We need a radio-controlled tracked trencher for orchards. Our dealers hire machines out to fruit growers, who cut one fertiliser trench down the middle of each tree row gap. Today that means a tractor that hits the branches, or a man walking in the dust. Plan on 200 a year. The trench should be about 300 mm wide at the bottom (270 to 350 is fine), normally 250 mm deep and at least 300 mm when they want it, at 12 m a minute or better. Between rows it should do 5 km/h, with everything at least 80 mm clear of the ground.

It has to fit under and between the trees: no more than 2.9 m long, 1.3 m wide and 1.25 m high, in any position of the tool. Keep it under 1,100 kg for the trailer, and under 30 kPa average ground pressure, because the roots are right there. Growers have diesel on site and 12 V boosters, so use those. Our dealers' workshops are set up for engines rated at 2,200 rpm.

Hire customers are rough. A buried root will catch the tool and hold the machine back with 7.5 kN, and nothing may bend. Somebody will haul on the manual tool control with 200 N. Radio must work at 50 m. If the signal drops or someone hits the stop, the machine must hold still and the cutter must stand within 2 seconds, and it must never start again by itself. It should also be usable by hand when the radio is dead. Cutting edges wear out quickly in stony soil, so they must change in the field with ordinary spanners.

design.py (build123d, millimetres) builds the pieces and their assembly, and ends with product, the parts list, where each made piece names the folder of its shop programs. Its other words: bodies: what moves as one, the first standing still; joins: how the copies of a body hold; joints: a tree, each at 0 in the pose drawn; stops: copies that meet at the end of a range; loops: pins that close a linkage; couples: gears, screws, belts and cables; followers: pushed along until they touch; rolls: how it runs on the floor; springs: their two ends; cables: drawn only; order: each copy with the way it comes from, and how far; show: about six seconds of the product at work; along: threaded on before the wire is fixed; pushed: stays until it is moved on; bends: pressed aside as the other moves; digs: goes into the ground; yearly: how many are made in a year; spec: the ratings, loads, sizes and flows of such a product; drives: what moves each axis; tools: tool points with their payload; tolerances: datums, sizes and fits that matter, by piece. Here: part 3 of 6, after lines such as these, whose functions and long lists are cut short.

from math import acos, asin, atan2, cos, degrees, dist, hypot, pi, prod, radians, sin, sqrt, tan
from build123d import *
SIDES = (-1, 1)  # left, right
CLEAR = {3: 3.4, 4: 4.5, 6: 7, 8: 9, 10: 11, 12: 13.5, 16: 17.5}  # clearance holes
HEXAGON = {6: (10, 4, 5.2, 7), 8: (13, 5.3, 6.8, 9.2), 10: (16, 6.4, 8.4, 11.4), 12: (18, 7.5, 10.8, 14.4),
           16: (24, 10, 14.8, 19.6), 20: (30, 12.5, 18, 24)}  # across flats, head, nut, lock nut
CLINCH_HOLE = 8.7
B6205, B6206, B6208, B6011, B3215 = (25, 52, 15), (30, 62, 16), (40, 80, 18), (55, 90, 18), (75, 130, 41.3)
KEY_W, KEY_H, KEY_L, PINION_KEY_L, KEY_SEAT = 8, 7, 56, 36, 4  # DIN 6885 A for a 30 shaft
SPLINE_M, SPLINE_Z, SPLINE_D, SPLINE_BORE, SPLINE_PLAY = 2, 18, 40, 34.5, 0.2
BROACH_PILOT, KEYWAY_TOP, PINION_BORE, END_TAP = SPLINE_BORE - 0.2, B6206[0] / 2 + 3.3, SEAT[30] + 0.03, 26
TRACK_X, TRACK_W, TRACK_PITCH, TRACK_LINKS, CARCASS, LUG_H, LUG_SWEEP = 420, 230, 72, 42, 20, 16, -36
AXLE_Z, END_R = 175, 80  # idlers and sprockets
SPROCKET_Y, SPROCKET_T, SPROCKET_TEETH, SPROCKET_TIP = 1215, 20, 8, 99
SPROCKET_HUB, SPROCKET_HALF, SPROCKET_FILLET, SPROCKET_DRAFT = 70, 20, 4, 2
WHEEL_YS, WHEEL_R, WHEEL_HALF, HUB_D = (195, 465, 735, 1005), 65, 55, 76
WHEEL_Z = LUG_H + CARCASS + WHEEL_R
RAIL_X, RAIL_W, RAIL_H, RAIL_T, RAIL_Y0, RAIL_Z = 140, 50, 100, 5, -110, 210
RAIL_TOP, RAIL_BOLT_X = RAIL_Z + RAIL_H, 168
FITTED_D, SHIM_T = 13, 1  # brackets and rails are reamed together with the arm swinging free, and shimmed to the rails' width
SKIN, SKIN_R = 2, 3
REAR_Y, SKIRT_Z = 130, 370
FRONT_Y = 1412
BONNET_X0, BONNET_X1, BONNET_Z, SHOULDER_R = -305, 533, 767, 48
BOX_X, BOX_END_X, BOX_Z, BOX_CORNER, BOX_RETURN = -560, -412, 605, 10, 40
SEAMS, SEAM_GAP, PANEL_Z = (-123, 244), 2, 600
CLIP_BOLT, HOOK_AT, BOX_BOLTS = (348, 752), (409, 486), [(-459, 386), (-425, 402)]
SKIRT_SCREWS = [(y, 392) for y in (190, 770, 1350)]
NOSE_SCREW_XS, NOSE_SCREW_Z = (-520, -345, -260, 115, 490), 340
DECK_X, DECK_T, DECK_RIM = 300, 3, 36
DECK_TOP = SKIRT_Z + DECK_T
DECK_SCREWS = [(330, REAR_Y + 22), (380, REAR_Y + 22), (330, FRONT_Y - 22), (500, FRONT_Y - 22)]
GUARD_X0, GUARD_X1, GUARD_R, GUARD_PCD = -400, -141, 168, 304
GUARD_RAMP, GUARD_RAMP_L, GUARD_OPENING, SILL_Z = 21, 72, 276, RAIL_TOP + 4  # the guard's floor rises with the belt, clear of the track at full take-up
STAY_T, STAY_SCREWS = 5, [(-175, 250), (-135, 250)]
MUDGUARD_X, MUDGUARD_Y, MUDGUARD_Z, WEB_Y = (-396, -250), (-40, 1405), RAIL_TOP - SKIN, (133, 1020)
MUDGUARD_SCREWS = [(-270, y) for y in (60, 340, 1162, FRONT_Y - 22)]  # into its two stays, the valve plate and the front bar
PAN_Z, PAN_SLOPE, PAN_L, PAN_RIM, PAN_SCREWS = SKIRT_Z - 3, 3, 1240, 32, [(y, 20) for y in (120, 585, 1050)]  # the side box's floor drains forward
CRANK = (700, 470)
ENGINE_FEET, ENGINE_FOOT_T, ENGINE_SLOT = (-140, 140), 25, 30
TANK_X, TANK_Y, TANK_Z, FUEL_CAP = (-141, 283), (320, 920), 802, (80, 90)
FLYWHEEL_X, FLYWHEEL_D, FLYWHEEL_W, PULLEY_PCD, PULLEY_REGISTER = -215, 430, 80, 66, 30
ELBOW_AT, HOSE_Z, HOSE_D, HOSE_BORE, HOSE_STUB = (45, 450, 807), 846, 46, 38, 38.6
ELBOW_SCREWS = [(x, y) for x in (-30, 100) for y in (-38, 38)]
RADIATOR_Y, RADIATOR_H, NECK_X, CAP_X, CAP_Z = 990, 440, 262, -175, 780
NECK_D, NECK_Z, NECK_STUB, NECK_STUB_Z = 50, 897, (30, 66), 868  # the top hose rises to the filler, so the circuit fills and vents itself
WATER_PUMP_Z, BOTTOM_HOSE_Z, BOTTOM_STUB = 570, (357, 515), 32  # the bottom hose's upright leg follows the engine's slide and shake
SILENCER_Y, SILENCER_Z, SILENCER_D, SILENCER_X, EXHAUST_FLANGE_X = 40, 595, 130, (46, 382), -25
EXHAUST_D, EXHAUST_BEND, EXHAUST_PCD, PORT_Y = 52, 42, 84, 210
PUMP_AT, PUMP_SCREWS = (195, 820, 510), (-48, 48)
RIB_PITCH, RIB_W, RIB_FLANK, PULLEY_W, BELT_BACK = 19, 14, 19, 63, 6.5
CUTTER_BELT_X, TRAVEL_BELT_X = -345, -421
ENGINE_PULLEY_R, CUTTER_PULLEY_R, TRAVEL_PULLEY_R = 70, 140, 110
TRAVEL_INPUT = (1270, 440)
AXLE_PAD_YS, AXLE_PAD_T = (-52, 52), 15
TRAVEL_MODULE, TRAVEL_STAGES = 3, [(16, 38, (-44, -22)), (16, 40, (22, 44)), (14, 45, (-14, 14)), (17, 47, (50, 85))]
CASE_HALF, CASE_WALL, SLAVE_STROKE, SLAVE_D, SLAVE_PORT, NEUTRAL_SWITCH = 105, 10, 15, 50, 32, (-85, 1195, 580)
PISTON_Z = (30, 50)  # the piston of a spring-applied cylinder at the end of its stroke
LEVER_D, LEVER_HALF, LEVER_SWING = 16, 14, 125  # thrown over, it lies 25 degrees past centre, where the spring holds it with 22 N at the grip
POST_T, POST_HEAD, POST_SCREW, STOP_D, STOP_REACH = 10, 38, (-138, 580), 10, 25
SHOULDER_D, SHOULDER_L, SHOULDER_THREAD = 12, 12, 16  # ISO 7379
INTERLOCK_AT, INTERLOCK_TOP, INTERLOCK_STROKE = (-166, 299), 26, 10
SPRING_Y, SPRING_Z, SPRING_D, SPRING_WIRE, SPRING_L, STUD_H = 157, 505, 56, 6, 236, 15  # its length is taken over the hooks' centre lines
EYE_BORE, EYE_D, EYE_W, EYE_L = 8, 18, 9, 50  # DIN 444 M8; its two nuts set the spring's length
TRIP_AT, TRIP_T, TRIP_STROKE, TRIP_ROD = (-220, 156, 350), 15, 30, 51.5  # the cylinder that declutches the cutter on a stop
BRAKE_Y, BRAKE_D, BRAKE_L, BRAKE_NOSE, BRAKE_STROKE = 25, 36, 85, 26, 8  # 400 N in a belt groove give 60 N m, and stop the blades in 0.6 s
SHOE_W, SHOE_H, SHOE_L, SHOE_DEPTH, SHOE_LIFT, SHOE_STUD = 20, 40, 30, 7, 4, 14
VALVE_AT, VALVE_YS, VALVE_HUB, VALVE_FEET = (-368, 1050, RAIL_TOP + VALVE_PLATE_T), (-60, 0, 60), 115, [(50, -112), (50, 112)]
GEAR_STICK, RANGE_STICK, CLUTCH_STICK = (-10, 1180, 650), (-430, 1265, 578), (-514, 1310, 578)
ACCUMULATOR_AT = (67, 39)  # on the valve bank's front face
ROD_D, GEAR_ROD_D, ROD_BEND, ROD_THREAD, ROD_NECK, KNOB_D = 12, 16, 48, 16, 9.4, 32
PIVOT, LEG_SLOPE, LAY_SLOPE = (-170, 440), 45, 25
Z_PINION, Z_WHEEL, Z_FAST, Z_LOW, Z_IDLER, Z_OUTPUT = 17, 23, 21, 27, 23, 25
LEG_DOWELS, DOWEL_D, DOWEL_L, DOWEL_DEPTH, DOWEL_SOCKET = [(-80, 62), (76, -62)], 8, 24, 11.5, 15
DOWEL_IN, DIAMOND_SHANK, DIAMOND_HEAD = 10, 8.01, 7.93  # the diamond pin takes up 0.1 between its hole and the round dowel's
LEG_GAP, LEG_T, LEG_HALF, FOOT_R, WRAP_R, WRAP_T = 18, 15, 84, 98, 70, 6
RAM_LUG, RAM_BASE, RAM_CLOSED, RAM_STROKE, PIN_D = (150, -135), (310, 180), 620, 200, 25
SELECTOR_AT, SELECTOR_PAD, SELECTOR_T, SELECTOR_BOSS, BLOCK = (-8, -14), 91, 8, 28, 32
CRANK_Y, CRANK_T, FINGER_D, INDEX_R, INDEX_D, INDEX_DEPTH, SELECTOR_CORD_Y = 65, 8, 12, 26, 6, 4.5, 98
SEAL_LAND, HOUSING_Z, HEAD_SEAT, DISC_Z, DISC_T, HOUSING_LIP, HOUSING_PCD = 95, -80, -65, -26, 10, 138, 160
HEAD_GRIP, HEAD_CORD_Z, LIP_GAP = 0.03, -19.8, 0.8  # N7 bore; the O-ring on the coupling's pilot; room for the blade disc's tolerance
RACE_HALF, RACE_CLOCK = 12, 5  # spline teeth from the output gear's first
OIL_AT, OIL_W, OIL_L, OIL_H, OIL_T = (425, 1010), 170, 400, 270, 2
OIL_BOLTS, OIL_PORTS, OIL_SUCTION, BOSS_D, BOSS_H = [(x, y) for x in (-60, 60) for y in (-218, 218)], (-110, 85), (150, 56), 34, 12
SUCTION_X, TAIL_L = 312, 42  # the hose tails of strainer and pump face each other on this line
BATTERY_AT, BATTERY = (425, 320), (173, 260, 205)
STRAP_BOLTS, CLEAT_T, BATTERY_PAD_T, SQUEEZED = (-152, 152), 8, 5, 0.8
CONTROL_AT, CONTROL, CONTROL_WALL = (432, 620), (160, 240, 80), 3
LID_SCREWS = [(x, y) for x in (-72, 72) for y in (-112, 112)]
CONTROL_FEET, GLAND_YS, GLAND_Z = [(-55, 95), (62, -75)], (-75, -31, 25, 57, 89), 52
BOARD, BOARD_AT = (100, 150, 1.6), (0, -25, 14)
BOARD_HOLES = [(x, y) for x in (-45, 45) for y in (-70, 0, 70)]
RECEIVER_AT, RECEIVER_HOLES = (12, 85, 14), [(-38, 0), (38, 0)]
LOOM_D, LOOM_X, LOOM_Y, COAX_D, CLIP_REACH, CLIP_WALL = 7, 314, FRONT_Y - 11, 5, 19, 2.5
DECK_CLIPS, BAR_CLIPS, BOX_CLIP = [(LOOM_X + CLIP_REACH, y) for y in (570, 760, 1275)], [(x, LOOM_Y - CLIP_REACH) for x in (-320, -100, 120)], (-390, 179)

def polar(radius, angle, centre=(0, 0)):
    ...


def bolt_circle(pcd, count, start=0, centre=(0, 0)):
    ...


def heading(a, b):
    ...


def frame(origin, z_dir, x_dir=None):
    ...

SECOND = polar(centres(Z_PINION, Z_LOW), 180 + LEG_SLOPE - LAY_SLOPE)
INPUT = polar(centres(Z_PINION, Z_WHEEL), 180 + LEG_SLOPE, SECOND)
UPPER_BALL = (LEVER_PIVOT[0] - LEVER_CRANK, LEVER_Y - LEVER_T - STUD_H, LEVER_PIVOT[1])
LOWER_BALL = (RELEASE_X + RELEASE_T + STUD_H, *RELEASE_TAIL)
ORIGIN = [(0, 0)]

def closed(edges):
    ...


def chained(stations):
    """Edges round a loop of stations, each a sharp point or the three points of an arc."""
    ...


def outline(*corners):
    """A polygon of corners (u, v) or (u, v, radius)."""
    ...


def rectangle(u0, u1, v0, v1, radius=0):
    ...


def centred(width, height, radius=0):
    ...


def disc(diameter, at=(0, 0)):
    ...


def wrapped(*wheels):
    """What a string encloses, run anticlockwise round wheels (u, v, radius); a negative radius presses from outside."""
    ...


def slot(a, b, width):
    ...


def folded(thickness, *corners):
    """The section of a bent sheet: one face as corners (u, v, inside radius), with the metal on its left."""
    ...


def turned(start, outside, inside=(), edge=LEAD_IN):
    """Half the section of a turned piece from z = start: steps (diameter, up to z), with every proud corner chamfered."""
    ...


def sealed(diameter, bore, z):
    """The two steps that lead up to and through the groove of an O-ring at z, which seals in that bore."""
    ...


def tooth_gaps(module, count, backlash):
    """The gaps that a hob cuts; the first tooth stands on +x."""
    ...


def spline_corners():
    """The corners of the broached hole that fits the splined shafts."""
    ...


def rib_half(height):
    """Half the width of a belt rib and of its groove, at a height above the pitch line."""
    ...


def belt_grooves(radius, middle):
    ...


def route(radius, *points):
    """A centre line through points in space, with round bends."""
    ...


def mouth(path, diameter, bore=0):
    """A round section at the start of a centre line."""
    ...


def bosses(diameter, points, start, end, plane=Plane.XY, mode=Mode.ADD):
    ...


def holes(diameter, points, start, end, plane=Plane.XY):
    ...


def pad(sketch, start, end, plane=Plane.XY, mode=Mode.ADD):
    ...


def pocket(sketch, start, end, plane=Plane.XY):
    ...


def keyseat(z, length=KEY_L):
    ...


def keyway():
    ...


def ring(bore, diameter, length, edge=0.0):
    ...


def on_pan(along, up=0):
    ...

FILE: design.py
def make_mudguard():
    """Lies between the left track and the cutter belt; its web carries the side box's floor."""
    (outer, inner), (y0, y1), web = MUDGUARD_X, MUDGUARD_Y, GUARD_X0 - SKIN - 1
    with BuildPart() as piece:
        extrude(Plane.XZ.offset(-y1) * folded(SKIN, (web, SKIRT_Z), (web, MUDGUARD_Z, SKIN_R), (inner, MUDGUARD_Z)), y1 - y0)
        pocket([rectangle(web, outer, *ends) for ends in ((y0, WEB_Y[0]), (WEB_Y[1], y1))], MUDGUARD_Z, SKIRT_Z)
        pocket(outline(on_pan(0), on_pan(PAN_L), on_pan(PAN_L, 80), on_pan(0, 10)), web, web + SKIN, Plane.YZ)
        pocket(rectangle(FLYWHEEL_X - FLYWHEEL_W - 6, 0, CRANK[0] - 170, CRANK[0] + 170, 10), MUDGUARD_Z, RAIL_TOP)
        holes(CLEAR[8] + 1, MUDGUARD_SCREWS, MUDGUARD_Z, RAIL_TOP)
    return piece.part


def make_mudguard_stay():
    with BuildPart() as piece:
        extrude(rectangle(-30, -RAIL_X - 2 * RAIL_T - MUDGUARD_SCREWS[0][0], -15, 15, 4), POST_T)
        Hole(8 / 2)
    return piece.part


def make_side_box_front():
    with BuildPart() as piece:
        extrude(outline((BOX_X, SILL_Z), (BONNET_X0 - SEAM_GAP, SILL_Z), (BONNET_X0 - SEAM_GAP, BOX_Z), (BOX_X, BOX_Z, SKIN_R + SKIN)), SKIN)
        holes(CLEAR[6] + 1, [(x, NOSE_SCREW_Z) for x in NOSE_SCREW_XS[:2]], 0, SKIN)
    return piece.part


def guard_section(radius):
    """Round about the arm's pivot, level on top, and rising below."""
    return closed(chained([[polar(radius, angle) for angle in (90, 180, 270 + GUARD_RAMP)], [(radius / tan(radians(GUARD_RAMP / 2)), radius)]]))


def make_belt_guard():
    """Rolled about the arm's pivot at the origin; its floor runs on under the belt's nip to the mudguard."""
    reach, inner = REAR_Y - SKIN - PIVOT[0], GUARD_X0 + SKIN
    with BuildPart() as piece:
        extrude(Plane.YZ.offset(inner) * guard_section(GUARD_R), GUARD_X1 - inner)
        pocket(guard_section(GUARD_R - SKIN), inner, GUARD_X1, Plane.YZ)
        split(bisect_by=Plane.XZ.offset(-reach))
        pocket(Rot(0, 0, GUARD_RAMP) * rectangle(GUARD_RAMP_L, 2 * reach, -2 * GUARD_R, 0), inner, GUARD_X1, Plane.YZ)
        pocket(rectangle(-RAIL_X - RAIL_W - 10, GUARD_X1, 15, reach), -GUARD_R, 0)
        pocket(outline((GUARD_X1, 15), (GUARD_X1, reach), (-215, reach), (-215, 210, 20)), 0, GUARD_R)
    return piece.part


PULLEY_COVER_SCREWS = bolt_circle(GUARD_PCD, 6, 90)


def make_belt_guard_side():
    """Its tab lies inside the rear wall of the side box."""
    wall, skirt, sill = REAR_Y + SKIN - PIVOT[0], SKIRT_Z + 3 - PIVOT[1], SILL_Z - PIVOT[1]
    edge, knee = wall - SKIN - SKIN_R, (GUARD_R + sill * cos(radians(GUARD_RAMP))) / sin(radians(GUARD_RAMP))
    with BuildPart() as piece:
        extrude(folded(SKIN, (GUARD_X0 - 74, wall), (GUARD_X0, wall, SKIN_R), (GUARD_X0, -GUARD_R - 1)), GUARD_R + 1, both=True)
        pad(disc(2 * GUARD_R) + outline(polar(GUARD_R, GUARD_RAMP - 90), (knee, sill), (edge, sill), (edge, skirt), (wall + 5, skirt), (wall + 5, skirt + 60),
                                        (edge, skirt + 60), (edge, GUARD_R), (0, GUARD_R)), GUARD_X0 - 80, GUARD_X0 + SKIN, Plane.YZ, Mode.INTERSECT)
        holes(CLINCH_HOLE, [(x, z - PIVOT[1]) for x, z in BOX_BOLTS], -wall - SKIN, -wall, Plane.XZ)
        holes(GUARD_OPENING, ORIGIN, GUARD_X0, GUARD_X0 + SKIN, Plane.YZ)
        holes(CLINCH_HOLE, PULLEY_COVER_SCREWS, GUARD_X0, GUARD_X0 + SKIN, Plane.YZ)
    return piece.part


def make_pulley_cover():
    with BuildPart() as piece:
        extrude(disc(2 * GUARD_R - 8), SKIN)
        holes(CLEAR[6], PULLEY_COVER_SCREWS, 0, SKIN)
    return piece.part


def make_guard_stay():
    """Carries the guard from below, where its screws can be reached."""
    (y0, z), (y1, _) = STAY_SCREWS
    with BuildPart() as piece:
        extrude(outline((y0 - 20, z - 15, 8), (y1 + 15, z - 15, 5), (y1 + 15, z + 60), (y0 - 70, z + 60), (y0 - 70, z + 20, 8)), STAY_T)
        pocket(slot(PIVOT, (0, PIVOT[1]), 2 * GUARD_R), 0, STAY_T)
        holes(CLEAR[8], STAY_SCREWS, 0, STAY_T)
    return piece.part


# ---------------------------------------------------------------- deck, oil tank and board

TANK_BOLTS = [(OIL_AT[0] + x, OIL_AT[1] + y) for x, y in OIL_BOLTS]
BATTERY_BOLTS = [(BATTERY_AT[0], BATTERY_AT[1] + y) for y in STRAP_BOLTS]
CONTROL_SCREWS = [(CONTROL_AT[0] + x, CONTROL_AT[1] + y) for x, y in CONTROL_FEET]


def make_deck():
    outer, rim = BONNET_X1 - SKIN, SKIRT_Z + DECK_RIM
    with BuildPart() as piece:
        extrude(Plane.XZ.offset(4 - FRONT_Y) * folded(DECK_T, (DECK_X, rim), (DECK_X, SKIRT_Z, SKIN_R), (outer, SKIRT_Z, SKIN_R), (outer, rim)), FRONT_Y - REAR_Y - 10)
        holes(CLEAR[8] + 1, DECK_SCREWS + TANK_BOLTS + BATTERY_BOLTS + DECK_CLIPS, SKIRT_Z, DECK_TOP)
        holes(CLEAR[6], CONTROL_SCREWS, SKIRT_Z, DECK_TOP)
        holes(CLINCH_HOLE, SKIRT_SCREWS, outer - DECK_T, outer, Plane.YZ)
    return piece.part


def make_battery_frame():
    with BuildPart() as piece:
        extrude(centred(BATTERY[0] + 21, BATTERY[1] + 21, 8), CLEAT_T)
        extrude(rectangle(-20, 20, STRAP_BOLTS[0] - 15, STRAP_BOLTS[1] + 15, 8), CLEAT_T)
        pocket(centred(BATTERY[0] + 1, BATTERY[1] + 1), 0, CLEAT_T)
        holes(CLEAR[8] + 1, [(0, y) for y in STRAP_BOLTS], 0, CLEAT_T)
    return piece.part


def make_battery_strap():
    half, height = BATTERY[1] / 2 + 2, BATTERY[2] + SQUEEZED * BATTERY_PAD_T - CLEAT_T
    with BuildPart() as piece:
        extrude(Plane.YZ * folded(DECK_T, (STRAP_BOLTS[0] - 14, 0), (-half, 0, SKIN_R), (-half, height, SKIN_R), (half, height, SKIN_R), (half, 0, SKIN_R),
                                  (STRAP_BOLTS[1] + 14, 0)), 20, both=True)
        holes(CLEAR[8] + 1, [(0, y) for y in STRAP_BOLTS], 0, DECK_T)
    return piece.part


def make_oil_tank_floor():
    with BuildPart() as piece:
        extrude(centred(OIL_W + 12, OIL_L + 64, 8), DECK_T)
        holes(CLEAR[8], OIL_BOLTS, 0, DECK_T)
    return piece.part


def make_oil_tank_shell():
    with BuildPart() as piece:
        extrude(Plane.XZ * folded(OIL_T, (OIL_W / 2, 0), (OIL_W / 2, OIL_H, 20), (-OIL_W / 2, OIL_H, 20), (-OIL_W / 2, 0)), OIL_L / 2 - OIL_T, both=True)
        holes(BOSS_D - 3.8, [(0, y) for y in OIL_PORTS], OIL_H - OIL_T, OIL_H)
        holes(BOSS_D - 3.8, [OIL_SUCTION], -OIL_W / 2, 0, Plane.YZ)
    return piece.part


def make_oil_tank_end():
    with BuildPart() as piece:
        extrude(outline((OIL_W / 2, 0), (OIL_W / 2, OIL_H, 20 + OIL_T), (-OIL_W / 2, OIL_H, 20 + OIL_T), (-OIL_W / 2, 0)), OIL_T)
    return piece.part


def make_oil_tank_boss():
    with BuildPart() as piece:
        revolve(turned(-OIL_T, [(BOSS_D - 4, 0), (BOSS_D, BOSS_H)], edge=0.5), Axis.Z)
        Hole(22 / 2)  # M22 x 1.5 port, ISO 9974
    return piece.part


def make_driver_board():
    with BuildPart() as piece:
        extrude(centred(*BOARD[:2]), BOARD[2])
        holes(3.2, BOARD_HOLES, 0, BOARD[2])
    return piece.part


# ---------------------------------------------------------------- standard parts

def hexagon(flats):
    return outline(*bolt_circle(flats / cos(radians(30)), 6))


def make_hex_bolt(size, length):
    with BuildPart() as piece:
        extrude(hexagon(HEXAGON[size][0]), HEXAGON[size][1])
        extrude(disc(size), -length)
    return piece.part


def make_socket_screw(size, length, head, height, crown=0.5):
    with BuildPart() as piece:
        revolve(Plane.XZ * outline((0, -length), (size / 2, -length), (size / 2, 0), (head / 2, 0), (head / 2, height, crown), (0, height)), Axis.Z)
        pocket(hexagon(0.6 * size), height / 2, height)
    return piece.part


def make_nut(size, locking=True):
    flats, _, height, collar = HEXAGON[size]
    with BuildPart() as piece:
        extrude(hexagon(flats), height)
        if locking:
            extrude(disc(flats - 1.5), collar)
        Hole(size / 2)
    return piece.part


def make_clinch_nut():
    with BuildPart() as piece:
        revolve(turned(-0.9, [(CLINCH_HOLE, 0), (11, 4)], [(6, 4)], 0), Axis.Z)
    return piece.part


def make_dowel(diameter, length):
    with BuildPart() as piece:
        revolve(turned(0, [(diameter, length)], edge=diameter / 10), Axis.Z)
    return piece.part


def make_diamond_dowel():
    """Its free end is relieved along x, the way to the round dowel."""
    with BuildPart() as piece:
        revolve(turned(0, [(DIAMOND_SHANK, DOWEL_IN), (DIAMOND_HEAD, DOWEL_L)], edge=0.5), Axis.Z)
        pocket([outline((side * 0.7, -5), (side * 5, -5), (side * 5, 5), (side * 0.7, 5), (side * 3.2, 0)) for side in SIDES], DOWEL_IN, DOWEL_L)
    return piece.part


def make_slot_nut():
    """Its shoulders bear at z = 0."""
    with BuildPart() as piece:
        extrude(centred(22, 22), -8)
        extrude(centred(13.7, 22), 8)
        holes(12, ORIGIN, -8, 8)
    return piece.part


def make_circlip(sizes):
    with BuildPart() as piece:
        revolve(turned(0, [(max(sizes[:2]), sizes[2])], [(min(sizes[:2]), sizes[2])], 0), Axis.Z, 340)
    return piece.part


def race_diameter(sizes):
    return sizes[0] + (0.32 if sizes == B6205 else 0.38) * (sizes[1] - sizes[0])


def make_inner_ring(sizes, edge=0.0):
    return ring(sizes[0], race_diameter(sizes), sizes[2], edge)


def make_outer_ring(sizes):
    """With its balls and seals, which lie a little below the faces."""
    _, outside, width = sizes
    with BuildPart() as piece:
        revolve(turned(0, [(outside, width)], [(0.86 * outside, 0.3), (race_diameter(sizes) + 0.1, width - 0.3), (0.86 * outside, width)], 0), Axis.Z)
    return piece.part


def make_lip_seal(shaft, bore, width):
    with BuildPart() as piece:
        revolve(Plane.XZ * outline((shaft / 2 + 1, 0), (bore / 2, 0), (bore / 2, width), (bore / 2 - 2, width), (bore / 2 - 2, 2), (shaft / 2 + 3, 2),
                                   (shaft / 2 + 3, width - 1), (shaft / 2, width - 1), (shaft / 2, width - 3)), Axis.Z)
    return piece.part


def make_hub_cap(bore):
    with BuildPart() as piece:
        extrude(disc(bore + 0.3), 8)
        holes(bore - 5, ORIGIN, 0, 6)
    return piece.part


def make_o_ring(bore, cord):
    with BuildPart() as piece:
        Torus((bore + cord) / 2, cord / 2)
    return piece.part


def make_key(length):
    with BuildPart() as piece:
        extrude(Plane.YZ.offset(B6206[0] / 2 - KEY_SEAT) * keyseat(0, length), KEY_H)
    return piece.part


def make_fitting(thread, depth, flats, body, height):
    """A plug, nipple, filter or small cylinder: a threaded stub, a hexagon and a round body."""
    with BuildPart() as piece:
        revolve(turned(-depth, [(thread, 0), (body, height)], edge=body / 15), Axis.Z)
        extrude(hexagon(flats), flats / 3)
    return piece.part


def make_shoulder_screw():
    with BuildPart() as piece:
        revolve(turned(-SHOULDER_THREAD, [(10, 0), (SHOULDER_D - 0.05, SHOULDER_L), (18, SHOULDER_L + 9)], edge=0), Axis.Z)
        pocket(hexagon(6), SHOULDER_L + 4, SHOULDER_L + 9)
    return piece.part


FITTED_L, FITTED_SHANK = 40, 18


def make_fitted_bolt():
    with BuildPart() as piece:
        extrude(hexagon(HEXAGON[12][0]), HEXAGON[12][1])
        revolve(turned(-FITTED_L, [(12, -FITTED_SHANK), (FITTED_D, 0)], edge=0), Axis.Z)
    return piece.part


def make_eye_bolt():
    with BuildPart() as piece:
        extrude(Plane.YZ * disc(EYE_D), EYE_W / 2, both=True)
        extrude(disc(8), EYE_L)
        holes(EYE_BORE, ORIGIN, -EYE_W, EYE_W, Plane.YZ)
    return piece.part


def make_panel_hook():
    path = route(8, (0, 0, -8), (0, 0, 22), (*polar(40, 10), 22))
    with BuildPart() as piece:
        sweep(mouth(path, 6), path)
        extrude(hexagon(13), 4)
    return piece.part


def make_ball_stud():
    with BuildPart() as piece:
        Sphere(6.5)
        bosses(6, ORIGIN, -STUD_H, 0)
        pad(hexagon(11), -STUD_H, 3 - STUD_H)
        bosses(8, ORIGIN, -STUD_H - 9, -STUD_H)
    return piece.part


def make_clutch_link():
    """Its upper socket lies on the origin and opens toward +y, its lower one toward -x."""
    length = dist(UPPER_BALL, LOWER_BALL)
    with BuildPart() as piece:
        extrude(disc(8), -length)
        with Locations((0, 0, 0), (0, 0, -length)):
            Box(18, 18, 22)
            Sphere(6.55, mode=Mode.SUBTRACT)
        pocket(centred(30, 22), -15, -3, Plane.XZ)
        pocket(Pos(0, -length) * centred(30, 22), -15, -3, Plane.YZ)
    return piece.part


def make_knob():
    with BuildPart() as piece:
        Sphere(KNOB_D / 2)
        split(bisect_by=Plane.XY.offset(2 - ROD_THREAD))
        holes(ROD_D, ORIGIN, -KNOB_D, 4)
    return piece.part


def make_lever_grip(sizes):
    foot, head, length = sizes
    with BuildPart() as piece:
        revolve(Plane.XZ * outline((0, -ROD_THREAD), (foot / 2, -ROD_THREAD), (head / 2, length - ROD_THREAD, 5), (0, length - ROD_THREAD)), Axis.Z)
        holes(ROD_D, ORIGIN, -ROD_THREAD, 2)
    return piece.part


def make_hand_grip():
    with BuildPart() as piece:
        revolve(turned(-72, [(21, -6), (24, 6)], edge=1.5), Axis.Z)
        holes(LEVER_D - 0.5, ORIGIN, -72, 0)
    return piece.part


def make_index_body():
    with BuildPart() as piece:
        extrude(hexagon(14), 6)
        extrude(disc(12), -BLOCK - 4.5)
        Hole(INDEX_D / 2 + 0.03)
    return piece.part


def make_index_pin():
    with BuildPart() as piece:
        revolve(turned(-BLOCK - 9.5, [(INDEX_D, 6), (10, 14)], edge=0.5), Axis.Z)
        with Locations(Pos(0, 0, 23) * Rot(90, 0, 0)):
            Torus(12, 1.5)
    return piece.part


# ---------------------------------------------------------------- bought units

def track_line(offset):
    return wrapped((0, AXLE_Z, END_R + offset), (WHEEL_YS[0], WHEEL_Z, WHEEL_R + offset), (WHEEL_YS[-1], WHEEL_Z, WHEEL_R + offset), (SPROCKET_Y, AXLE_Z, END_R + offset))


def make_track():
    """Staggered lugs outside; inside, a pair of guide horns on each core link and a hole for the sprocket between links."""
    cord = TRACK_PITCH * SPROCKET_TEETH / (2 * pi) - END_R
    path = track_line(cord).outer_wire()
    first = path.param_at_point((SPROCKET_Y + END_R + cord, AXLE_Z))
    sense = 1 if path.tangent_at(first).Y > 0 else -1

    def stations(shift):
        shares = [(first + (k + shift) / TRACK_LINKS) % 1 for k in range(TRACK_LINKS)]
        return [frame(path.position_at(s), (0, 0, 1), -sense * path.tangent_at(s)) * Pos(0, -cord) for s in shares]

    def lug(side):
        """Swept back from the middle, and lower at the shoulder."""
        with BuildPart() as bar:
            for x, height in ((22, LUG_H), (TRACK_W / 2 - 22, LUG_H), (TRACK_W / 2 - 1, LUG_H - 7)):
                with BuildSketch(Plane.XY.offset(side * x)):
                    add(Pos(LUG_SWEEP * (x / TRACK_W - 0.3), 0) * outline((-21, CARCASS - 7), (21, CARCASS - 7), (11, CARCASS + height), (-11, CARCASS + height)))
            loft(ruled=True)
        return bar.part

    lugs = [at * bar for bar, shift in ((lug(1), 0.25), (lug(-1), 0.75)) for at in stations(shift)]
    horn = outline((-14, 2), (-6, -22), (6, -22), (14, 2))
    with BuildPart() as piece:
        extrude(track_line(CARCASS) - track_line(0), TRACK_W / 2, both=True)
        add(lugs)
        pad([at * horn for at in stations(0.5)], 14, 26)
        pad([at * horn for at in stations(0.5)], -26, -14)
        pocket([at * rectangle(-18, 18, -5, CARCASS + 1) for at in stations(0)], -12, 12)
    return piece.part


ENGINE_HOLES, ENGINE_SOLE = [(side * RAIL_BOLT_X, y) for side in SIDES for y in ENGINE_FEET], (RAIL_TOP - CRANK[1], RAIL_TOP + ENGINE_FOOT_T - CRANK[1])
GOVERNOR_AT = (160, 410, 545)

def make_engine():
    """About its crankshaft; the cylinder lies level and points to the rear."""
    port_x, port_y, port_z = EXHAUST_FLANGE_X - EXHAUST_BEND, PORT_Y - CRANK[0], SILENCER_Z - CRANK[1]
    pump, water, inlet = (PUMP_AT[1] - CRANK[0], PUMP_AT[2] - CRANK[1]), WATER_PUMP_Z - CRANK[1], BOTTOM_HOSE_Z[1] - BOTTOM_STUB - CRANK[1]
    with BuildPart() as piece:
        extrude(Plane.YZ * outline((-200, -140, 30), (200, -140, 60), (200, 170), (-200, 170)), 140, both=True)  # crankcase
        pad(centred(390, 340, 15), *ENGINE_SOLE)  # feet
        pad(outline((-180, -150), (-160, -240, 20), (140, -240, 20), (160, -150)), -95, 95, Plane.YZ)  # sump
        bosses(170, ORIGIN, FLYWHEEL_X + 1, -140, Plane.YZ)  # main bearing and alternator
        pad(wrapped((-120, 45, 65), (0, 20, 80), (*pump, 68), (0, 60, 80)), 140, PUMP_AT[0], Plane.YZ)  # timing cover
        pad(rectangle(-110, 130, -110, 170, 25), 200, 400, Plane.XZ)  # cylinder block
        pad(rectangle(-105, 115, -90, 95, 25), 400, -port_y, Plane.XZ)  # head
        pad(rectangle(-75, 85, -60, 65, 35), -port_y, 540, Plane.XZ)  # rocker cover
        pad(rectangle(port_x - 57, port_x + 57, 80, 160, 15), 400, -port_y, Plane.XZ)  # exhaust port
        bosses(130, [(215, -455)], 0, 230)  # air cleaner
        bosses(56, [(-450, 40)], 110, 180, Plane.YZ)
        bosses(90, [(-270, 110)], FLYWHEEL_X + 3, -100, Plane.YZ)  # starter
        pad(rectangle(-330, -250, -30, 50, 10), 125, 190, Plane.YZ)  # injection pump, fuel solenoid and loom socket
        bosses(16, [(GOVERNOR_AT[0], GOVERNOR_AT[1] - CRANK[0])], 50, GOVERNOR_AT[2] - CRANK[1])  # the throttle cable's seat on the governor
        bosses(76, [(0, water)], 140, NECK_X + 26, Plane.YZ)  # water pump
        bosses(HOSE_STUB, [(NECK_X, 0)], inlet, water)
        holes(HOSE_BORE - 6, [(NECK_X, 0)], inlet, water)
        holes(70.1, ORIGIN, FLYWHEEL_X, -100, Plane.YZ)
        holes(16, ENGINE_HOLES, *ENGINE_SOLE)
        holes(10, bolt_circle(EXHAUST_PCD, 2, 0, (port_x, port_z)), -port_y - 20, -port_y, Plane.XZ)
        holes(EXHAUST_D - 8, [(port_x, port_z)], -port_y - 50, -port_y, Plane.XZ)
        holes(8, [(pump[0], pump[1] + z) for z in PUMP_SCREWS], PUMP_AT[0] - 16, PUMP_AT[0], Plane.YZ)
    return piece.part


def make_engine_tank():
    """Water jacket top and fuel tank, about the crankshaft."""
    top, (elbow_x, elbow_y, elbow_z) = TANK_Z - CRANK[1], ELBOW_AT
    with BuildPart() as piece:
        extrude(Plane.XY.offset(170) * rectangle(*TANK_X, TANK_Y[0] - CRANK[0], TANK_Y[1] - CRANK[0], 45), top - 170)
        fillet(piece.edges().group_by(Axis.Z)[-1], 32)
        pad(rectangle(-85, 245, -335, -165, 20), top, elbow_z - CRANK[1])
        bosses(76, [FUEL_CAP], top, top + 22)  # fuel cap
        bosses(4, [FUEL_CAP], top, top + 95)  # its level gauge
        with Locations((*FUEL_CAP, top + 95)):
            Sphere(8)
        pad([rectangle(x - 11, x + 11, TANK_Y[0] - CRANK[0] - 6, TANK_Y[0] - CRANK[0] + 20, 3) for x in (-8, 178)], top - 40, top - 24)  # lugs
        holes(8, [(elbow_x + x, elbow_y - CRANK[0] + y) for x, y in ELBOW_SCREWS], top - 12, top + 5)
    return piece.part


def make_flywheel():
    with BuildPart() as piece:
        revolve(turned(-110, [(70, 0), (FLYWHEEL_D, FLYWHEEL_W)], edge=4), Axis.Z)
        revolve(turned(FLYWHEEL_W - 2, [(PULLEY_REGISTER - 0.04, FLYWHEEL_W + 10)]), Axis.Z)  # centres the pulley
        pocket(disc(340) - disc(150), 30, FLYWHEEL_W)
        holes(70, bolt_circle(245, 3), 0, 30)
        holes(12, bolt_circle(PULLEY_PCD, 3), FLYWHEEL_W - 26, FLYWHEEL_W)
    return piece.part


def make_engine_pulley():
    face = FLYWHEEL_X - FLYWHEEL_W
    end = face - TRAVEL_BELT_X + PULLEY_W / 2
    with BuildPart() as piece:
        revolve(turned(0, [(2 * ENGINE_PULLEY_R + 7, end)], [(PULLEY_REGISTER, 15), (100, end)]), Axis.Z)
        revolve(belt_grooves(ENGINE_PULLEY_R, face - CUTTER_BELT_X) + belt_grooves(ENGINE_PULLEY_R, face - TRAVEL_BELT_X), Axis.Z, mode=Mode.SUBTRACT)
        holes(CLEAR[12], bolt_circle(PULLEY_PCD, 3), 0, 15)
    return piece.part


def make_pulley(radius):
    with BuildPart() as piece:
        revolve(turned(-PULLEY_W / 2, [(2 * radius + 7, PULLEY_W / 2)], [(B6206[0], PULLEY_W / 2)]), Axis.Z)
        revolve(belt_grooves(radius, 0), Axis.Z, mode=Mode.SUBTRACT)
        for side in SIDES:
            pocket(disc(2 * radius - 38) - disc(64), *sorted((side * 7, side * PULLEY_W / 2)))
        holes(0.36 * radius, bolt_circle(radius + 13, 5), -7, 7)
        pocket(keyway(), -PULLEY_W / 2, PULLEY_W / 2)
    return piece.part


def make_belt(*wheels):
    path = wrapped(*wheels).outer_wire()
    ahead = path % 0
    outward = Vector(ahead.Y, -ahead.X) * (-1 if wrapped(*wheels).is_inside(path @ 0 + Vector(ahead.Y, -ahead.X)) else 1)
    ribs = [(h, k * RIB_PITCH + s * rib_half(h)) for k in (-1, 0, 1) for h, s in ((4, -1), (-7, -1), (-7, 1), (4, 1))]
    with BuildPart() as piece:
        sweep(Plane(origin=path @ 0, x_dir=outward, z_dir=ahead) * outline((BELT_BACK, ribs[0][1]), *ribs, (BELT_BACK, ribs[-1][1])), path)
    return piece.part


SLAVE_PORTS = [(-1, (1140, 400)), (1, (1140, 400)), (1, TRAVEL_INPUT)]  # left and right steering, main clutch


def on_gearbox(at):
    return (at[-2] - SPROCKET_Y, at[-1] - AXLE_Z)


def travel_shafts():
    """Where the second, range and steering shafts lie, about the axle."""
    first, second, third, final = (TRAVEL_MODULE * (pinion + wheel) / 2 for pinion, wheel, _ in TRAVEL_STAGES)
    steering = polar(final, 81)
    ranging, inlet = polar(third, 106, steering), on_gearbox(TRAVEL_INPUT)
    span = dist(ranging, inlet)
    return [polar(second, heading(ranging, inlet) + degrees(acos((second ** 2 + span ** 2 - first ** 2) / (2 * second * span))), ranging), ranging, steering]


def make_travel_gearbox():
    """About its axle."""
    inlet, sticks = on_gearbox(TRAVEL_INPUT), [on_gearbox(RANGE_STICK), on_gearbox(CLUTCH_STICK)]
    turret, seat, inner = [(GEAR_STICK[0], GEAR_STICK[1] - SPROCKET_Y)], RAIL_Z - AXLE_Z, CASE_HALF - CASE_WALL
    lobes, neck = [(0, 0, 82), (*inlet, 100), (-30, 300, 72)], GEAR_STICK[2] - AXLE_Z - 18
    with BuildPart() as piece:
        extrude(Plane.YZ * wrapped(*lobes), CASE_HALF, both=True)
        fillet(piece.edges().group_by(Axis.X)[0] + piece.edges().group_by(Axis.X)[-1], 8)
        bosses(66, ORIGIN, -385, 385, Plane.YZ)  # axle tubes
        bosses(120, ORIGIN, -125, 125, Plane.YZ)
        bosses(66, travel_shafts(), -113, 113, Plane.YZ)  # bearing caps
        bosses(180, [inlet], -230, -100, Plane.YZ)  # clutch bell
        bosses(80, [inlet], -380, -230, Plane.YZ)
        pad(rectangle(-50, 50, -72, 120, 15), 330, 440)  # shift tower
        pad(rectangle(12, 112, 280, 420, 12), -374, -360, Plane.YZ)
        bosses(60, turret, 440, neck)
        bosses(24, [on_gearbox(NEUTRAL_SWITCH)], NEUTRAL_SWITCH[0], -50, Plane.YZ)
        pocket(wrapped(*((y, z, radius - 8) for y, z, radius in lobes)), -inner, inner, Plane.YZ)
        holes(20.1, turret, neck - 45, neck)
        holes(16.1, sticks, -380, -20, Plane.YZ)
        holes(40.1, [inlet], -380, 0, Plane.YZ)
        holes(30.1, travel_shafts(), -CASE_HALF - 0.2, CASE_HALF + 0.2, Plane.YZ)
        for side in SIDES:
            pad(rectangle(*sorted((side * (RAIL_X + 4), side * (RAIL_X + RAIL_W))), -70, 70, 6), seat - AXLE_PAD_T, seat)
            holes(CLEAR[12], [(side * RAIL_BOLT_X, y) for y in AXLE_PAD_YS], 0, seat)
        holes(50.1, ORIGIN, -385, 385, Plane.YZ)
        for side, at in SLAVE_PORTS:
            holes(22, [on_gearbox(at)], *sorted((side * 85, side * CASE_HALF)), Plane.YZ)
    return piece.part


def pitch_cylinder(teeth, span):
    bosses(TRAVEL_MODULE * teeth - 0.4, ORIGIN, *sorted(span))


def make_gearbox_shaft(stage, *more):
    """Carries the wheel of one stage, the pinion of the next, and further gears (teeth, span)."""
    (_, wheel, first), (pinion, _, second) = TRAVEL_STAGES[stage:stage + 2]
    with BuildPart() as piece:
        extrude(disc(30), CASE_HALF, both=True)
        for gear in ((wheel, first), (pinion, second), *more):
            pitch_cylinder(*gear)
    return piece.part


def make_steering_shaft():
    _, wheel, span = TRAVEL_STAGES[2]
    with BuildPart() as piece:
        extrude(disc(30), CASE_HALF, both=True)
        pitch_cylinder(wheel, span)
    return piece.part


def make_steering_pinion():
    """Runs on the steering shaft; its clutch joins it to the shaft's wheel, or its brake holds it."""
    (_, _, wheel), (pinion, _, span) = TRAVEL_STAGES[2:]
    with BuildPart() as piece:
        pitch_cylinder(pinion, span)
        bosses(44, ORIGIN, wheel[1] + 0.2, CASE_HALF - CASE_WALL - 0.2)
        Hole(30.1 / 2)
    return piece.part


def make_gearbox_axle():
    _, wheel, span = TRAVEL_STAGES[-1]
    span = [x - TRACK_X for x in span]
    with BuildPart() as piece:
        revolve(turned(span[0], [(50, -SPROCKET_HALF), (SPLINE_D, SPROCKET_HALF - 1), (20, SPROCKET_HALF + 30)]), Axis.Z)
        pitch_cylinder(wheel, span)
        pocket(tooth_gaps(SPLINE_M, SPLINE_Z, SPLINE_PLAY), -SPROCKET_HALF, SPROCKET_HALF)
    return piece.part


def make_gearbox_input():
    (pinion, _, span), start, end = TRAVEL_STAGES[0], TRAVEL_BELT_X - 88, PULLEY_W / 2 - 1
    with BuildPart() as piece:
        revolve(turned(start, [(40, -PULLEY_W / 2), (B6206[0], end)]), Axis.Z)
        for teeth, xs in ((pinion, span), (24, (-67, -49)), (32, (68, 86))):
            pitch_cylinder(teeth, [TRAVEL_BELT_X - x for x in xs])
        pocket(keyseat(0), B6206[0] / 2 - KEY_SEAT, B6206[0] / 2, Plane.YZ)
        holes(10, ORIGIN, end - END_TAP, end)
        holes(13, ORIGIN, start, start + 20)  # for the clutch's push rod
    return piece.part


def spring_cylinder(diameter, length, nose, bore, stroke):
    body = make_fitting(22, nose, diameter + 5, diameter, length)
    with BuildPart() as piece:
        add(body)
        pad(hexagon(13), length, length + 6)
        holes(bore, ORIGIN, PISTON_Z[0], PISTON_Z[1] + stroke)
        holes(12.1, ORIGIN, -nose, PISTON_Z[0])
    return piece.part


def make_clutch_cylinder():
    """Its rod pushes a release lever inside the gearbox."""
    return spring_cylinder(SLAVE_D, 130, 16, 32, SLAVE_STROKE)


def make_trip_cylinder():
    return spring_cylinder(SLAVE_D, 160, 16, 32, TRIP_STROKE)


def make_brake_cylinder():
    return spring_cylinder(BRAKE_D, BRAKE_L, BRAKE_NOSE, 20, BRAKE_STROKE)


def make_clutch_piston():
    with BuildPart() as piece:
        revolve(turned(-16, [(12, PISTON_Z[0] + SLAVE_STROKE), (31.9, PISTON_Z[1] + SLAVE_STROKE)], edge=0), Axis.Z)
    return piece.part


def make_trip_piston():
    with BuildPart() as piece:
        revolve(turned(-TRIP_ROD, [(12, PISTON_Z[0] + TRIP_STROKE), (31.9, PISTON_Z[1] + TRIP_STROKE)], edge=0), Axis.Z)
        fillet(piece.edges().sort_by(Axis.Z)[0], 5.5)
    return piece.part


SHOE_Z = PIVOT[0] + CUTTER_PULLEY_R - SHOE_DEPTH + SHOE_LIFT + SHOE_L - BRAKE_Y  # the shoe's back, from the cylinder's shoulder


def make_brake_piston():
    with BuildPart() as piece:
        revolve(turned(SHOE_Z - SHOE_STUD, [(8, SHOE_Z), (12, PISTON_Z[0] + BRAKE_STROKE), (19.9, PISTON_Z[1] + BRAKE_STROKE)], edge=0), Axis.Z)
    return piece.part


def make_shift_shaft(stick):
    """About the foot of its lever; it runs along x into the shift tower."""
    with BuildPart() as piece:
        extrude(Plane.YZ * disc(16), -stick[0] - 21)
        bosses(24, ORIGIN, -10, 20)
        holes(ROD_D, ORIGIN, 2, 20)
    return piece.part


def make_shift_turret():
    """Turns to engage a gear; the rocker in its fork picks the shift plane."""
    with BuildPart() as piece:
        extrude(centred(44, 44, 10), 18, both=True)
        bosses(20, ORIGIN, -62, 0)
        pocket(centred(44, 26.2), -15, 18)
        holes(10.1, ORIGIN, -22, 22, Plane.XZ)
    return piece.part


def make_shift_rocker():
    with BuildPart() as piece:
        extrude(Plane.XZ * rectangle(-24, 14, -12, 12, 3), 13, both=True)
        bosses(10, ORIGIN, -22, 22, Plane.XZ)
        holes(GEAR_ROD_D, ORIGIN, -24, 0, Plane.YZ)
    return piece.part


def make_valve_bank():
    with BuildPart() as piece:
        extrude(rectangle(-13, 107, -100, 100, 6), 90)
        extrude(rectangle(30, 70, -123, 123, 6), 12)
        holes(CLEAR[8], VALVE_FEET, 0, 12)
        bosses(36, [(80, -70), (80, -25), (80, 25), (80, 70), (42, -48), (42, 48)], 90, 150)  # solenoids
        pad(rectangle(30, 54, -18, 18, 4), 90, 115)  # loom socket
        holes(16, [ACCUMULATOR_AT], -100, -84, Plane.XZ)
        for y in VALVE_YS:
            pad(slot((0, 80), (0, VALVE_HUB), 24), -y - 20, -y - 10.1, Plane.XZ)
            bosses(10, [(0, VALVE_HUB)], -y - 11, -y + 11, Plane.XZ)
            pad(slot((0, 80), (0, VALVE_HUB), 24), -y + 10.1, -y + 20, Plane.XZ)
    return piece.part


def make_accumulator():
    """Keeps the spring-applied cylinders released, so that the pump runs unloaded: 60 W of heat at 4 bar."""
    with BuildPart() as piece:
        revolve(Plane.XZ * outline((0, -12), (8, -12), (8, 0), (11, 0), (11, 22), (37, 22, 25), (37, 112, 25), (11, 112), (11, 122), (0, 122)), Axis.Z)
        extrude(hexagon(24), 12)
    return piece.part


def make_valve_rocker():
    with BuildPart() as piece:
        extrude(Plane.XZ * outline((-11, -12, 10), (11, -12, 10), (11, 35), (-11, 35)), 10, both=True)
        holes(10.1, ORIGIN, -10, 10, Plane.XZ)
        holes(ROD_D, ORIGIN, 17, 35)
    return piece.part


RAM_PISTON, RAM_PORTS, RAM_BLOCK_X = 400, (130, 190), -60  # from the rod's eye; from the barrel's eye; the face of the valve block


def make_lift_cylinder():
    """Bore 50, rod 28, ports M18 x 1.5; the eye lies on the origin and the barrel along +z."""
    floor = RAM_CLOSED - RAM_PISTON - 30
    with BuildPart() as piece:
        revolve(turned(36, [(60, 450), (68, 490)], edge=2), Axis.Z)
        pad(slot((0, 0), (0, 30), 46), -18.5, 18.5, Plane.YZ)
        pad(rectangle(-24, 24, RAM_PORTS[0] - 20, RAM_PORTS[1] + 20, 4), RAM_BLOCK_X, -20, Plane.YZ)  # holding valve: the arm stays up if a hose bursts
        bosses(22, [(RAM_BLOCK_X + 14, 0)], RAM_PORTS[1], RAM_PORTS[1] + 55)  # its lock cock, shut for work under the raised arm
        bosses(22, [(0, RAM_PORTS[0]), (0, 430)], 20, 50, Plane.XZ)
        bosses(12, [(0, -41)], RAM_PORTS[0], 430)  # line to the rod side
        holes(50, ORIGIN, floor, floor + 30 + RAM_STROKE)
        holes(28.1, ORIGIN, floor, 490)
        holes(PIN_D + 0.05, ORIGIN, -21, 21, Plane.YZ)
    return piece.part


def make_lift_rod():
    with BuildPart() as piece:
        revolve(turned(-RAM_PISTON - 30, [(49.9, -RAM_PISTON), (28, -15)], edge=0), Axis.Z)
        bosses(46, ORIGIN, 0.5 - LEG_GAP, LEG_GAP - 0.5, Plane.YZ)
        holes(PIN_D + 0.05, ORIGIN, -LEG_GAP, LEG_GAP, Plane.YZ)
    return piece.part


BALL_PCD, BALL_D = 68, 18


def make_coupling_race():
    with BuildPart() as piece:
        extrude(disc(60), RACE_HALF, both=True)
        with PolarLocations(BALL_PCD / 2, 6):
            Sphere(BALL_D / 2)
        pocket(outline(*spline_corners()), -RACE_HALF, RACE_HALF)
    return piece.part


def make_coupling_shell():
    """Its pilot stops just short of the head bearing's outer ring, so that its flange always clamps the blade disc."""
    face, pilot = DISC_Z + DISC_T, B3215[1] - 0.1
    with BuildPart() as piece:
        revolve(turned(HEAD_SEAT + B3215[2] + 0.6, [*sealed(pilot, B3215[1], HEAD_CORD_Z), (pilot, face), (180, face + 10), (104, 30)]), Axis.Z)
        holes(108, ORIGIN, DISC_Z, face + 4)
        holes(70, ORIGIN, face, 25)
        holes(BALL_D + 1.2, bolt_circle(BALL_PCD, 6), face, 25)
        holes(CLEAR[10], bolt_circle(HOUSING_PCD, 6), face, face + 10)
    return piece.part


def make_oil_pump():
    with BuildPart() as piece:
        extrude(wrapped((0, PUMP_SCREWS[0], 13), (12, 0, 30), (0, PUMP_SCREWS[1], 13), (-12, 0, 30)), 10)
        extrude(centred(80, 66, 18), 90)
        bosses(26, ORIGIN, 90, SUCTION_X - PUMP_AT[0] + 13)  # suction elbow
        bosses(16, [(0, SUCTION_X - PUMP_AT[0])], 0, TAIL_L, Plane.YZ)
        holes(CLEAR[8], [(0, y) for y in PUMP_SCREWS], 0, 10)
    return piece.part


def make_suction_strainer():
    reach = OIL_AT[0] - OIL_W / 2 - BOSS_H - SUCTION_X
    body = make_fitting(22, 12, 27, 26, reach + 13)
    with BuildPart() as piece:
        add(body)
        bosses(16, [(0, reach)], -TAIL_L, 0, Plane.YZ)
    return piece.part


def make_radiator():
    outlet = [(NECK_X, BOTTOM_HOSE_Z[0] - RAIL_TOP)]
    with BuildPart() as piece:
        extrude(Plane.XZ * rectangle(-222, 282, 60, 400), 24, both=True)  # core
        for z in (25, RADIATOR_H - 45):
            pad(rectangle(-30, 30, z, z + 45, 10), -230, 290, Plane.YZ)  # tanks
        for side in SIDES:
            pad(outline((-58, 0), (20, 0), (20, 30), (-20, 30), (-20, 12), (-58, 12)), side * RAIL_BOLT_X - 18, side * RAIL_BOLT_X + 18, Plane.YZ)
            holes(CLEAR[8], [(side * RAIL_BOLT_X, -45)], 0, 12)
        bosses(44, [(CAP_X, 0)], RADIATOR_H, CAP_Z + 10 - RAIL_TOP)  # overflow bottle
        pad(disc(310, (30, 240)) - disc(296, (30, 240)), -58, -24, Plane.XZ)  # fan shroud
        pad([Pos(30, 240) * Rot(0, 0, 45 * k) * outline((30, -8), (150, -26), (150, 26), (30, 8)) for k in range(8)], -56, -50, Plane.XZ)
        bosses(100, [(30, 240)], -92, -30, Plane.XZ)  # fan motor
        pad([disc(d, (30, 240)) - disc(d - 6, (30, 240)) for d in range(120, 300, 20)], -61, -58, Plane.XZ)  # finger guard
        pad([Pos(30, 240) * centred(*bar) for bar in ((306, 6), (6, 306))], -61, -58, Plane.XZ)
        bosses(HOSE_STUB, outlet, 0, NECK_STUB[0] + BOTTOM_STUB, Plane.XZ)
        holes(HOSE_BORE - 6, outlet, 0, NECK_STUB[0] + BOTTOM_STUB, Plane.XZ)
    return piece.part


def make_filler_neck():
    """From the radiator's top tank up to the pressure cap, with a stub toward the rear for the top hose."""
    with BuildPart() as piece:
        revolve(turned(RAIL_TOP + RADIATOR_H, [(NECK_D, NECK_Z - 8), (44, NECK_Z + 10)]), Axis.Z)
        bosses(HOSE_STUB, [(0, NECK_STUB_Z)], 0, NECK_STUB[1], Plane.XZ)
        holes(HOSE_BORE, ORIGIN, 0, NECK_Z + 10)
        holes(HOSE_BORE - 6, [(0, NECK_STUB_Z)], 0, NECK_STUB[1], Plane.XZ)
    return piece.part


def make_radiator_cap():
    with BuildPart() as piece:
        revolve(turned(-6, [(56, 12), (66, 18)]), Axis.Z)
        pad(slot((-30, 0), (30, 0), 24), 12, 18)
        holes(44, ORIGIN, -6, 10)
    return piece.part


def make_overflow_cap():
    cap, path = make_radiator_cap(), route(5, (-25, 0, -1), (-62, 0, -1), (-66, 0, -9))
    with BuildPart() as piece:
        add(cap)
        sweep(mouth(path, 6, 4), path)  # vent pipe
    return piece.part


def make_coolant_elbow():
    rise = HOSE_Z - ELBOW_AT[2]
    path = route(34, (0, 0, 0), (0, 0, rise), (114, 0, rise))
    with BuildPart() as piece:
        extrude(rectangle(-44, 113, -50, 50, 12), 14)
        sweep(mouth(path, 44), path)
        bosses(HOSE_STUB, [(0, rise)], 114, 150, Plane.YZ)
        pad(hexagon(14), 0, 30, Plane(Pos(12, 0, rise - 9) * Rot(0, -35, 0)))  # bleed screw
        sweep(mouth(path, HOSE_BORE - 6), path, mode=Mode.SUBTRACT)
        holes(HOSE_BORE - 6, [(0, rise)], 114, 150, Plane.YZ)
        holes(CLEAR[8], ELBOW_SCREWS, 0, 14)
    return piece.part


def make_coolant_hose():
    run, reach = NECK_X - ELBOW_AT[0], RADIATOR_Y - ELBOW_AT[1]
    path = route(40, (114, 0, 0), (run, 0, 0), *((run, y, NECK_STUB_Z - HOSE_Z) for y in (280, reach - NECK_STUB[0])))
    with BuildPart() as piece:
        sweep(mouth(path, HOSE_D, HOSE_BORE), path)
    return piece.part


def make_bottom_hose():
    """From the radiator's bottom tank back along the engine, and up to the water pump."""
    low, high = BOTTOM_HOSE_Z
    path = route(60, (0, RADIATOR_Y - NECK_STUB[0], low), (0, CRANK[0], low), (0, CRANK[0], high))
    with BuildPart() as piece:
        sweep(mouth(path, HOSE_D, HOSE_BORE), path)
    return piece.part


def make_hose_clamp():
    with BuildPart() as piece:
        extrude(disc(HOSE_D + 2), 14)
        bosses(9, [(HOSE_D / 2 + 4, 7)], -12, 12, Plane.YZ)
        Hole(HOSE_D / 2)
    return piece.part


def exhaust_flange():
    return wrapped(*((*at, 12) for at in bolt_circle(EXHAUST_PCD, 3, 60))) + disc(EXHAUST_D + 18)


def make_exhaust_elbow():
    reach = PORT_Y - SILENCER_Y
    path = route(EXHAUST_BEND - 12, (0, 0, 0), (-EXHAUST_BEND, 0, 0), (-EXHAUST_BEND, reach, 0))
    ears = bolt_circle(EXHAUST_PCD, 2, 0, (-EXHAUST_BEND, 0))
    with BuildPart() as piece:
        sweep(mouth(path, EXHAUST_D), path)
        pad(exhaust_flange(), -10, 0, Plane.YZ)
        pad(slot(*ears, 26) + disc(EXHAUST_D + 14, (-EXHAUST_BEND, 0)), -reach, 10 - reach, Plane.XZ)
        sweep(mouth(path, EXHAUST_D - 8), path, mode=Mode.SUBTRACT)
        holes(10, bolt_circle(EXHAUST_PCD, 3, 60), -10, 0, Plane.YZ)
        holes(CLEAR[10], ears, -reach, 10 - reach, Plane.XZ)
    return piece.part


def make_silencer():
    start, end = (x - EXHAUST_FLANGE_X for x in SILENCER_X)
    shell, pipe = SILENCER_D / 2, EXHAUST_D / 2
    with BuildPart() as piece:
        revolve(Plane.XZ * folded(1.5, (pipe, 0), (pipe, start, 6), (shell, start, 10), (shell, end, 10), (shell - 18, end + 3, 3), (pipe, end + 32, 3), (pipe, end + 38)), Axis.Z)
        revolve([Plane.XZ * rectangle(shell - 1, shell + 1.5, z - 2.5, z + 2.5, 1) for z in (start + 15, end - 15)], Axis.Z)  # lock seams of the end caps
        extrude(exhaust_flange() - disc(EXHAUST_D - 3), 10)
        holes(CLEAR[10], bolt_circle(EXHAUST_PCD, 3, 60), 0, 10)
    return piece.part


def make_tail_pipe():
    path = route(36, (-5, 0, 0), (30, 0, 0), (50, -52, -30))
    with BuildPart() as piece:
        sweep(mouth(path, EXHAUST_D - 3, EXHAUST_D - 6), path)
    return piece.part


BATTERY_POSTS = [(-58, -100), (-58, 100)]  # minus, plus


def make_battery():
    with BuildPart() as piece:
        extrude(Plane.YZ * rectangle(-BATTERY[1] / 2, BATTERY[1] / 2, 0, BATTERY[2], 5), BATTERY[0] / 2, both=True)
        bosses(18, BATTERY_POSTS, BATTERY[2], BATTERY[2] + 18)
    return piece.part


def make_battery_pad():
    with BuildPart() as piece:
        extrude(centred(40, 60), BATTERY_PAD_T)
    return piece.part


def make_isolator():
    with BuildPart() as piece:
        extrude(rectangle(-24, 24, -45, 20, 6), 24)
        bosses(34, [(0, -20)], 24, 42)
        holes(18, ORIGIN, 0, 18)
    return piece.part


def make_control_box():
    width, length, height = CONTROL
    posts = [(BOARD_AT[0] + x, BOARD_AT[1] + y) for x, y in BOARD_HOLES] + [(RECEIVER_AT[0] + x, RECEIVER_AT[1] + y) for x, y in RECEIVER_HOLES]
    with BuildPart() as piece:
        extrude(centred(width, length, 8), height)
        pocket(centred(width - 2 * CONTROL_WALL, length - 2 * CONTROL_WALL, 5), CONTROL_WALL, height)
        bosses(13, LID_SCREWS, 0, height)
        bosses(8, posts, 0, BOARD_AT[2])
        bosses(14, CONTROL_FEET, 0, 13)
        holes(4, LID_SCREWS, height - 12, height)
        holes(3, posts, 5, BOARD_AT[2])
        holes(6, CONTROL_FEET, 0, 11)
        holes(16, [(y, GLAND_Z) for y in GLAND_YS], -width / 2, CONTROL_WALL - width / 2, Plane.YZ)
    return piece.part


def make_control_lid():
    with BuildPart() as piece:
        extrude(centred(*CONTROL[:2], 8), 4)
        holes(CLEAR[4], LID_SCREWS, 0, 4)
    return piece.part


def make_receiver():
    with BuildPart() as piece:
        extrude(centred(86, 40, 4), 2)
        extrude(centred(64, 40, 4), 26)
        holes(CLEAR[3], RECEIVER_HOLES, 0, 2)
    return piece.part


def make_gland():
    with BuildPart() as piece:
        revolve(turned(-8, [(16, 0), (15.2, 5.5), (21.2, 25)], edge=0), Axis.Z)
        extrude(hexagon(19), 3.5)
        Hole(8.5 / 2)
    return piece.part


def make_stop_button():
    with BuildPart() as piece:
        revolve(Plane.XZ * outline((0, -40), (11, -40), (11, 0), (15, 0), (15, 10), (9, 10), (9, 18), (20, 18), (20, 30, 8), (0, 30)), Axis.Z)
    return piece.part


def make_key_switch():
    with BuildPart() as piece:
        revolve(turned(-40, [(22, 0), (30, 9)]), Axis.Z)
        pad(rectangle(-11, 11, 8, 30, 5), -1.5, 1.5, Plane.YZ)
    return piece.part


def make_mode_switch():
    with BuildPart() as piece:
        revolve(turned(-40, [(22, 0), (30, 9)]), Axis.Z)
        pad(centred(8, 26, 3), 9, 24)
    return piece.part


def make_throttle_body():
    with BuildPart() as piece:
        revolve(turned(-80, [(14, -20), (22, 0), (30, 8)]), Axis.Z)
        holes(8.1, ORIGIN, -70, 8)
    return piece.part


def make_throttle_knob():
    with BuildPart() as piece:
        revolve(Plane.XZ * outline((0, -68), (4, -68), (4, 8), (8, 8), (8, 22), (18, 26, 3), (18, 38, 5), (0, 38)), Axis.Z)
    return piece.part


def make_interlock_switch():
    """Its hexagon bears under the rail's flange, at z = 0."""
    with BuildPart() as piece:
        revolve(turned(-34, [(17, 0), (12, RAIL_T + 14)], edge=0), Axis.Z)
        pad(hexagon(19), -6, 0)
        holes(8.1, ORIGIN, -INTERLOCK_STROKE, RAIL_T + 14)
    return piece.part


def make_interlock_plunger():
    with BuildPart() as piece:
        revolve(Plane.XZ * outline((0, 0), (4, 0), (4, RAIL_T + INTERLOCK_TOP, 2), (0, RAIL_T + INTERLOCK_TOP)), Axis.Z)
    return piece.part


def make_panel_nut(flats, height):
    with BuildPart() as piece:
        extrude(hexagon(flats), height)
        Hole(22 / 2)
    return piece.part


def make_aerial():
    path = route(10, (0, 0, 0), (-50, 0, 0), (-42, 0, 92))
    with BuildPart() as piece:
        sweep(mouth(path, 4), path)
        bosses(16, ORIGIN, -5, 0, Plane.YZ)
        bosses(10, ORIGIN, 0, 16, Plane.YZ)
    return piece.part


def make_cable_clip(bore):
    loop = [(-CLIP_REACH, bore / 2 + CLIP_WALL)]
    with BuildPart() as piece:
        extrude(rectangle(-8, 8, 1 - CLIP_REACH, 9), 2)
        bosses(bore + 2 * CLIP_WALL, loop, -8, 8, Plane.YZ)
        holes(bore, loop, -8, 8, Plane.YZ)
        Hole(CLEAR[8] / 2)
    return piece.part


# ---------------------------------------------------------------- places

def meshed(angle, teeth, at, other_teeth, other_at):
    """How far a gear is turned so that its teeth fall into those of a gear that is turned by angle."""
    line = heading(at, other_at)
    return line + 180 + 180 / other_teeth - (angle - line) * teeth / other_teeth


def spots(place, points, z=0, turn=Location()):
    return [place * Pos(*at, z) * turn for at in points]


def copies(piece, places):
    return [place * piece for place in places]


OVER = Rot(180, 0, 0)
HERE = Location()
SECOND_TURN = meshed(0, Z_PINION, INPUT, Z_WHEEL, SECOND)
THIRD_TURN = meshed(SECOND_TURN, Z_PINION, SECOND, Z_LOW, (0, 0))
TRAIN = [(THIRD_TURN, Z_PINION, (0, 0))]
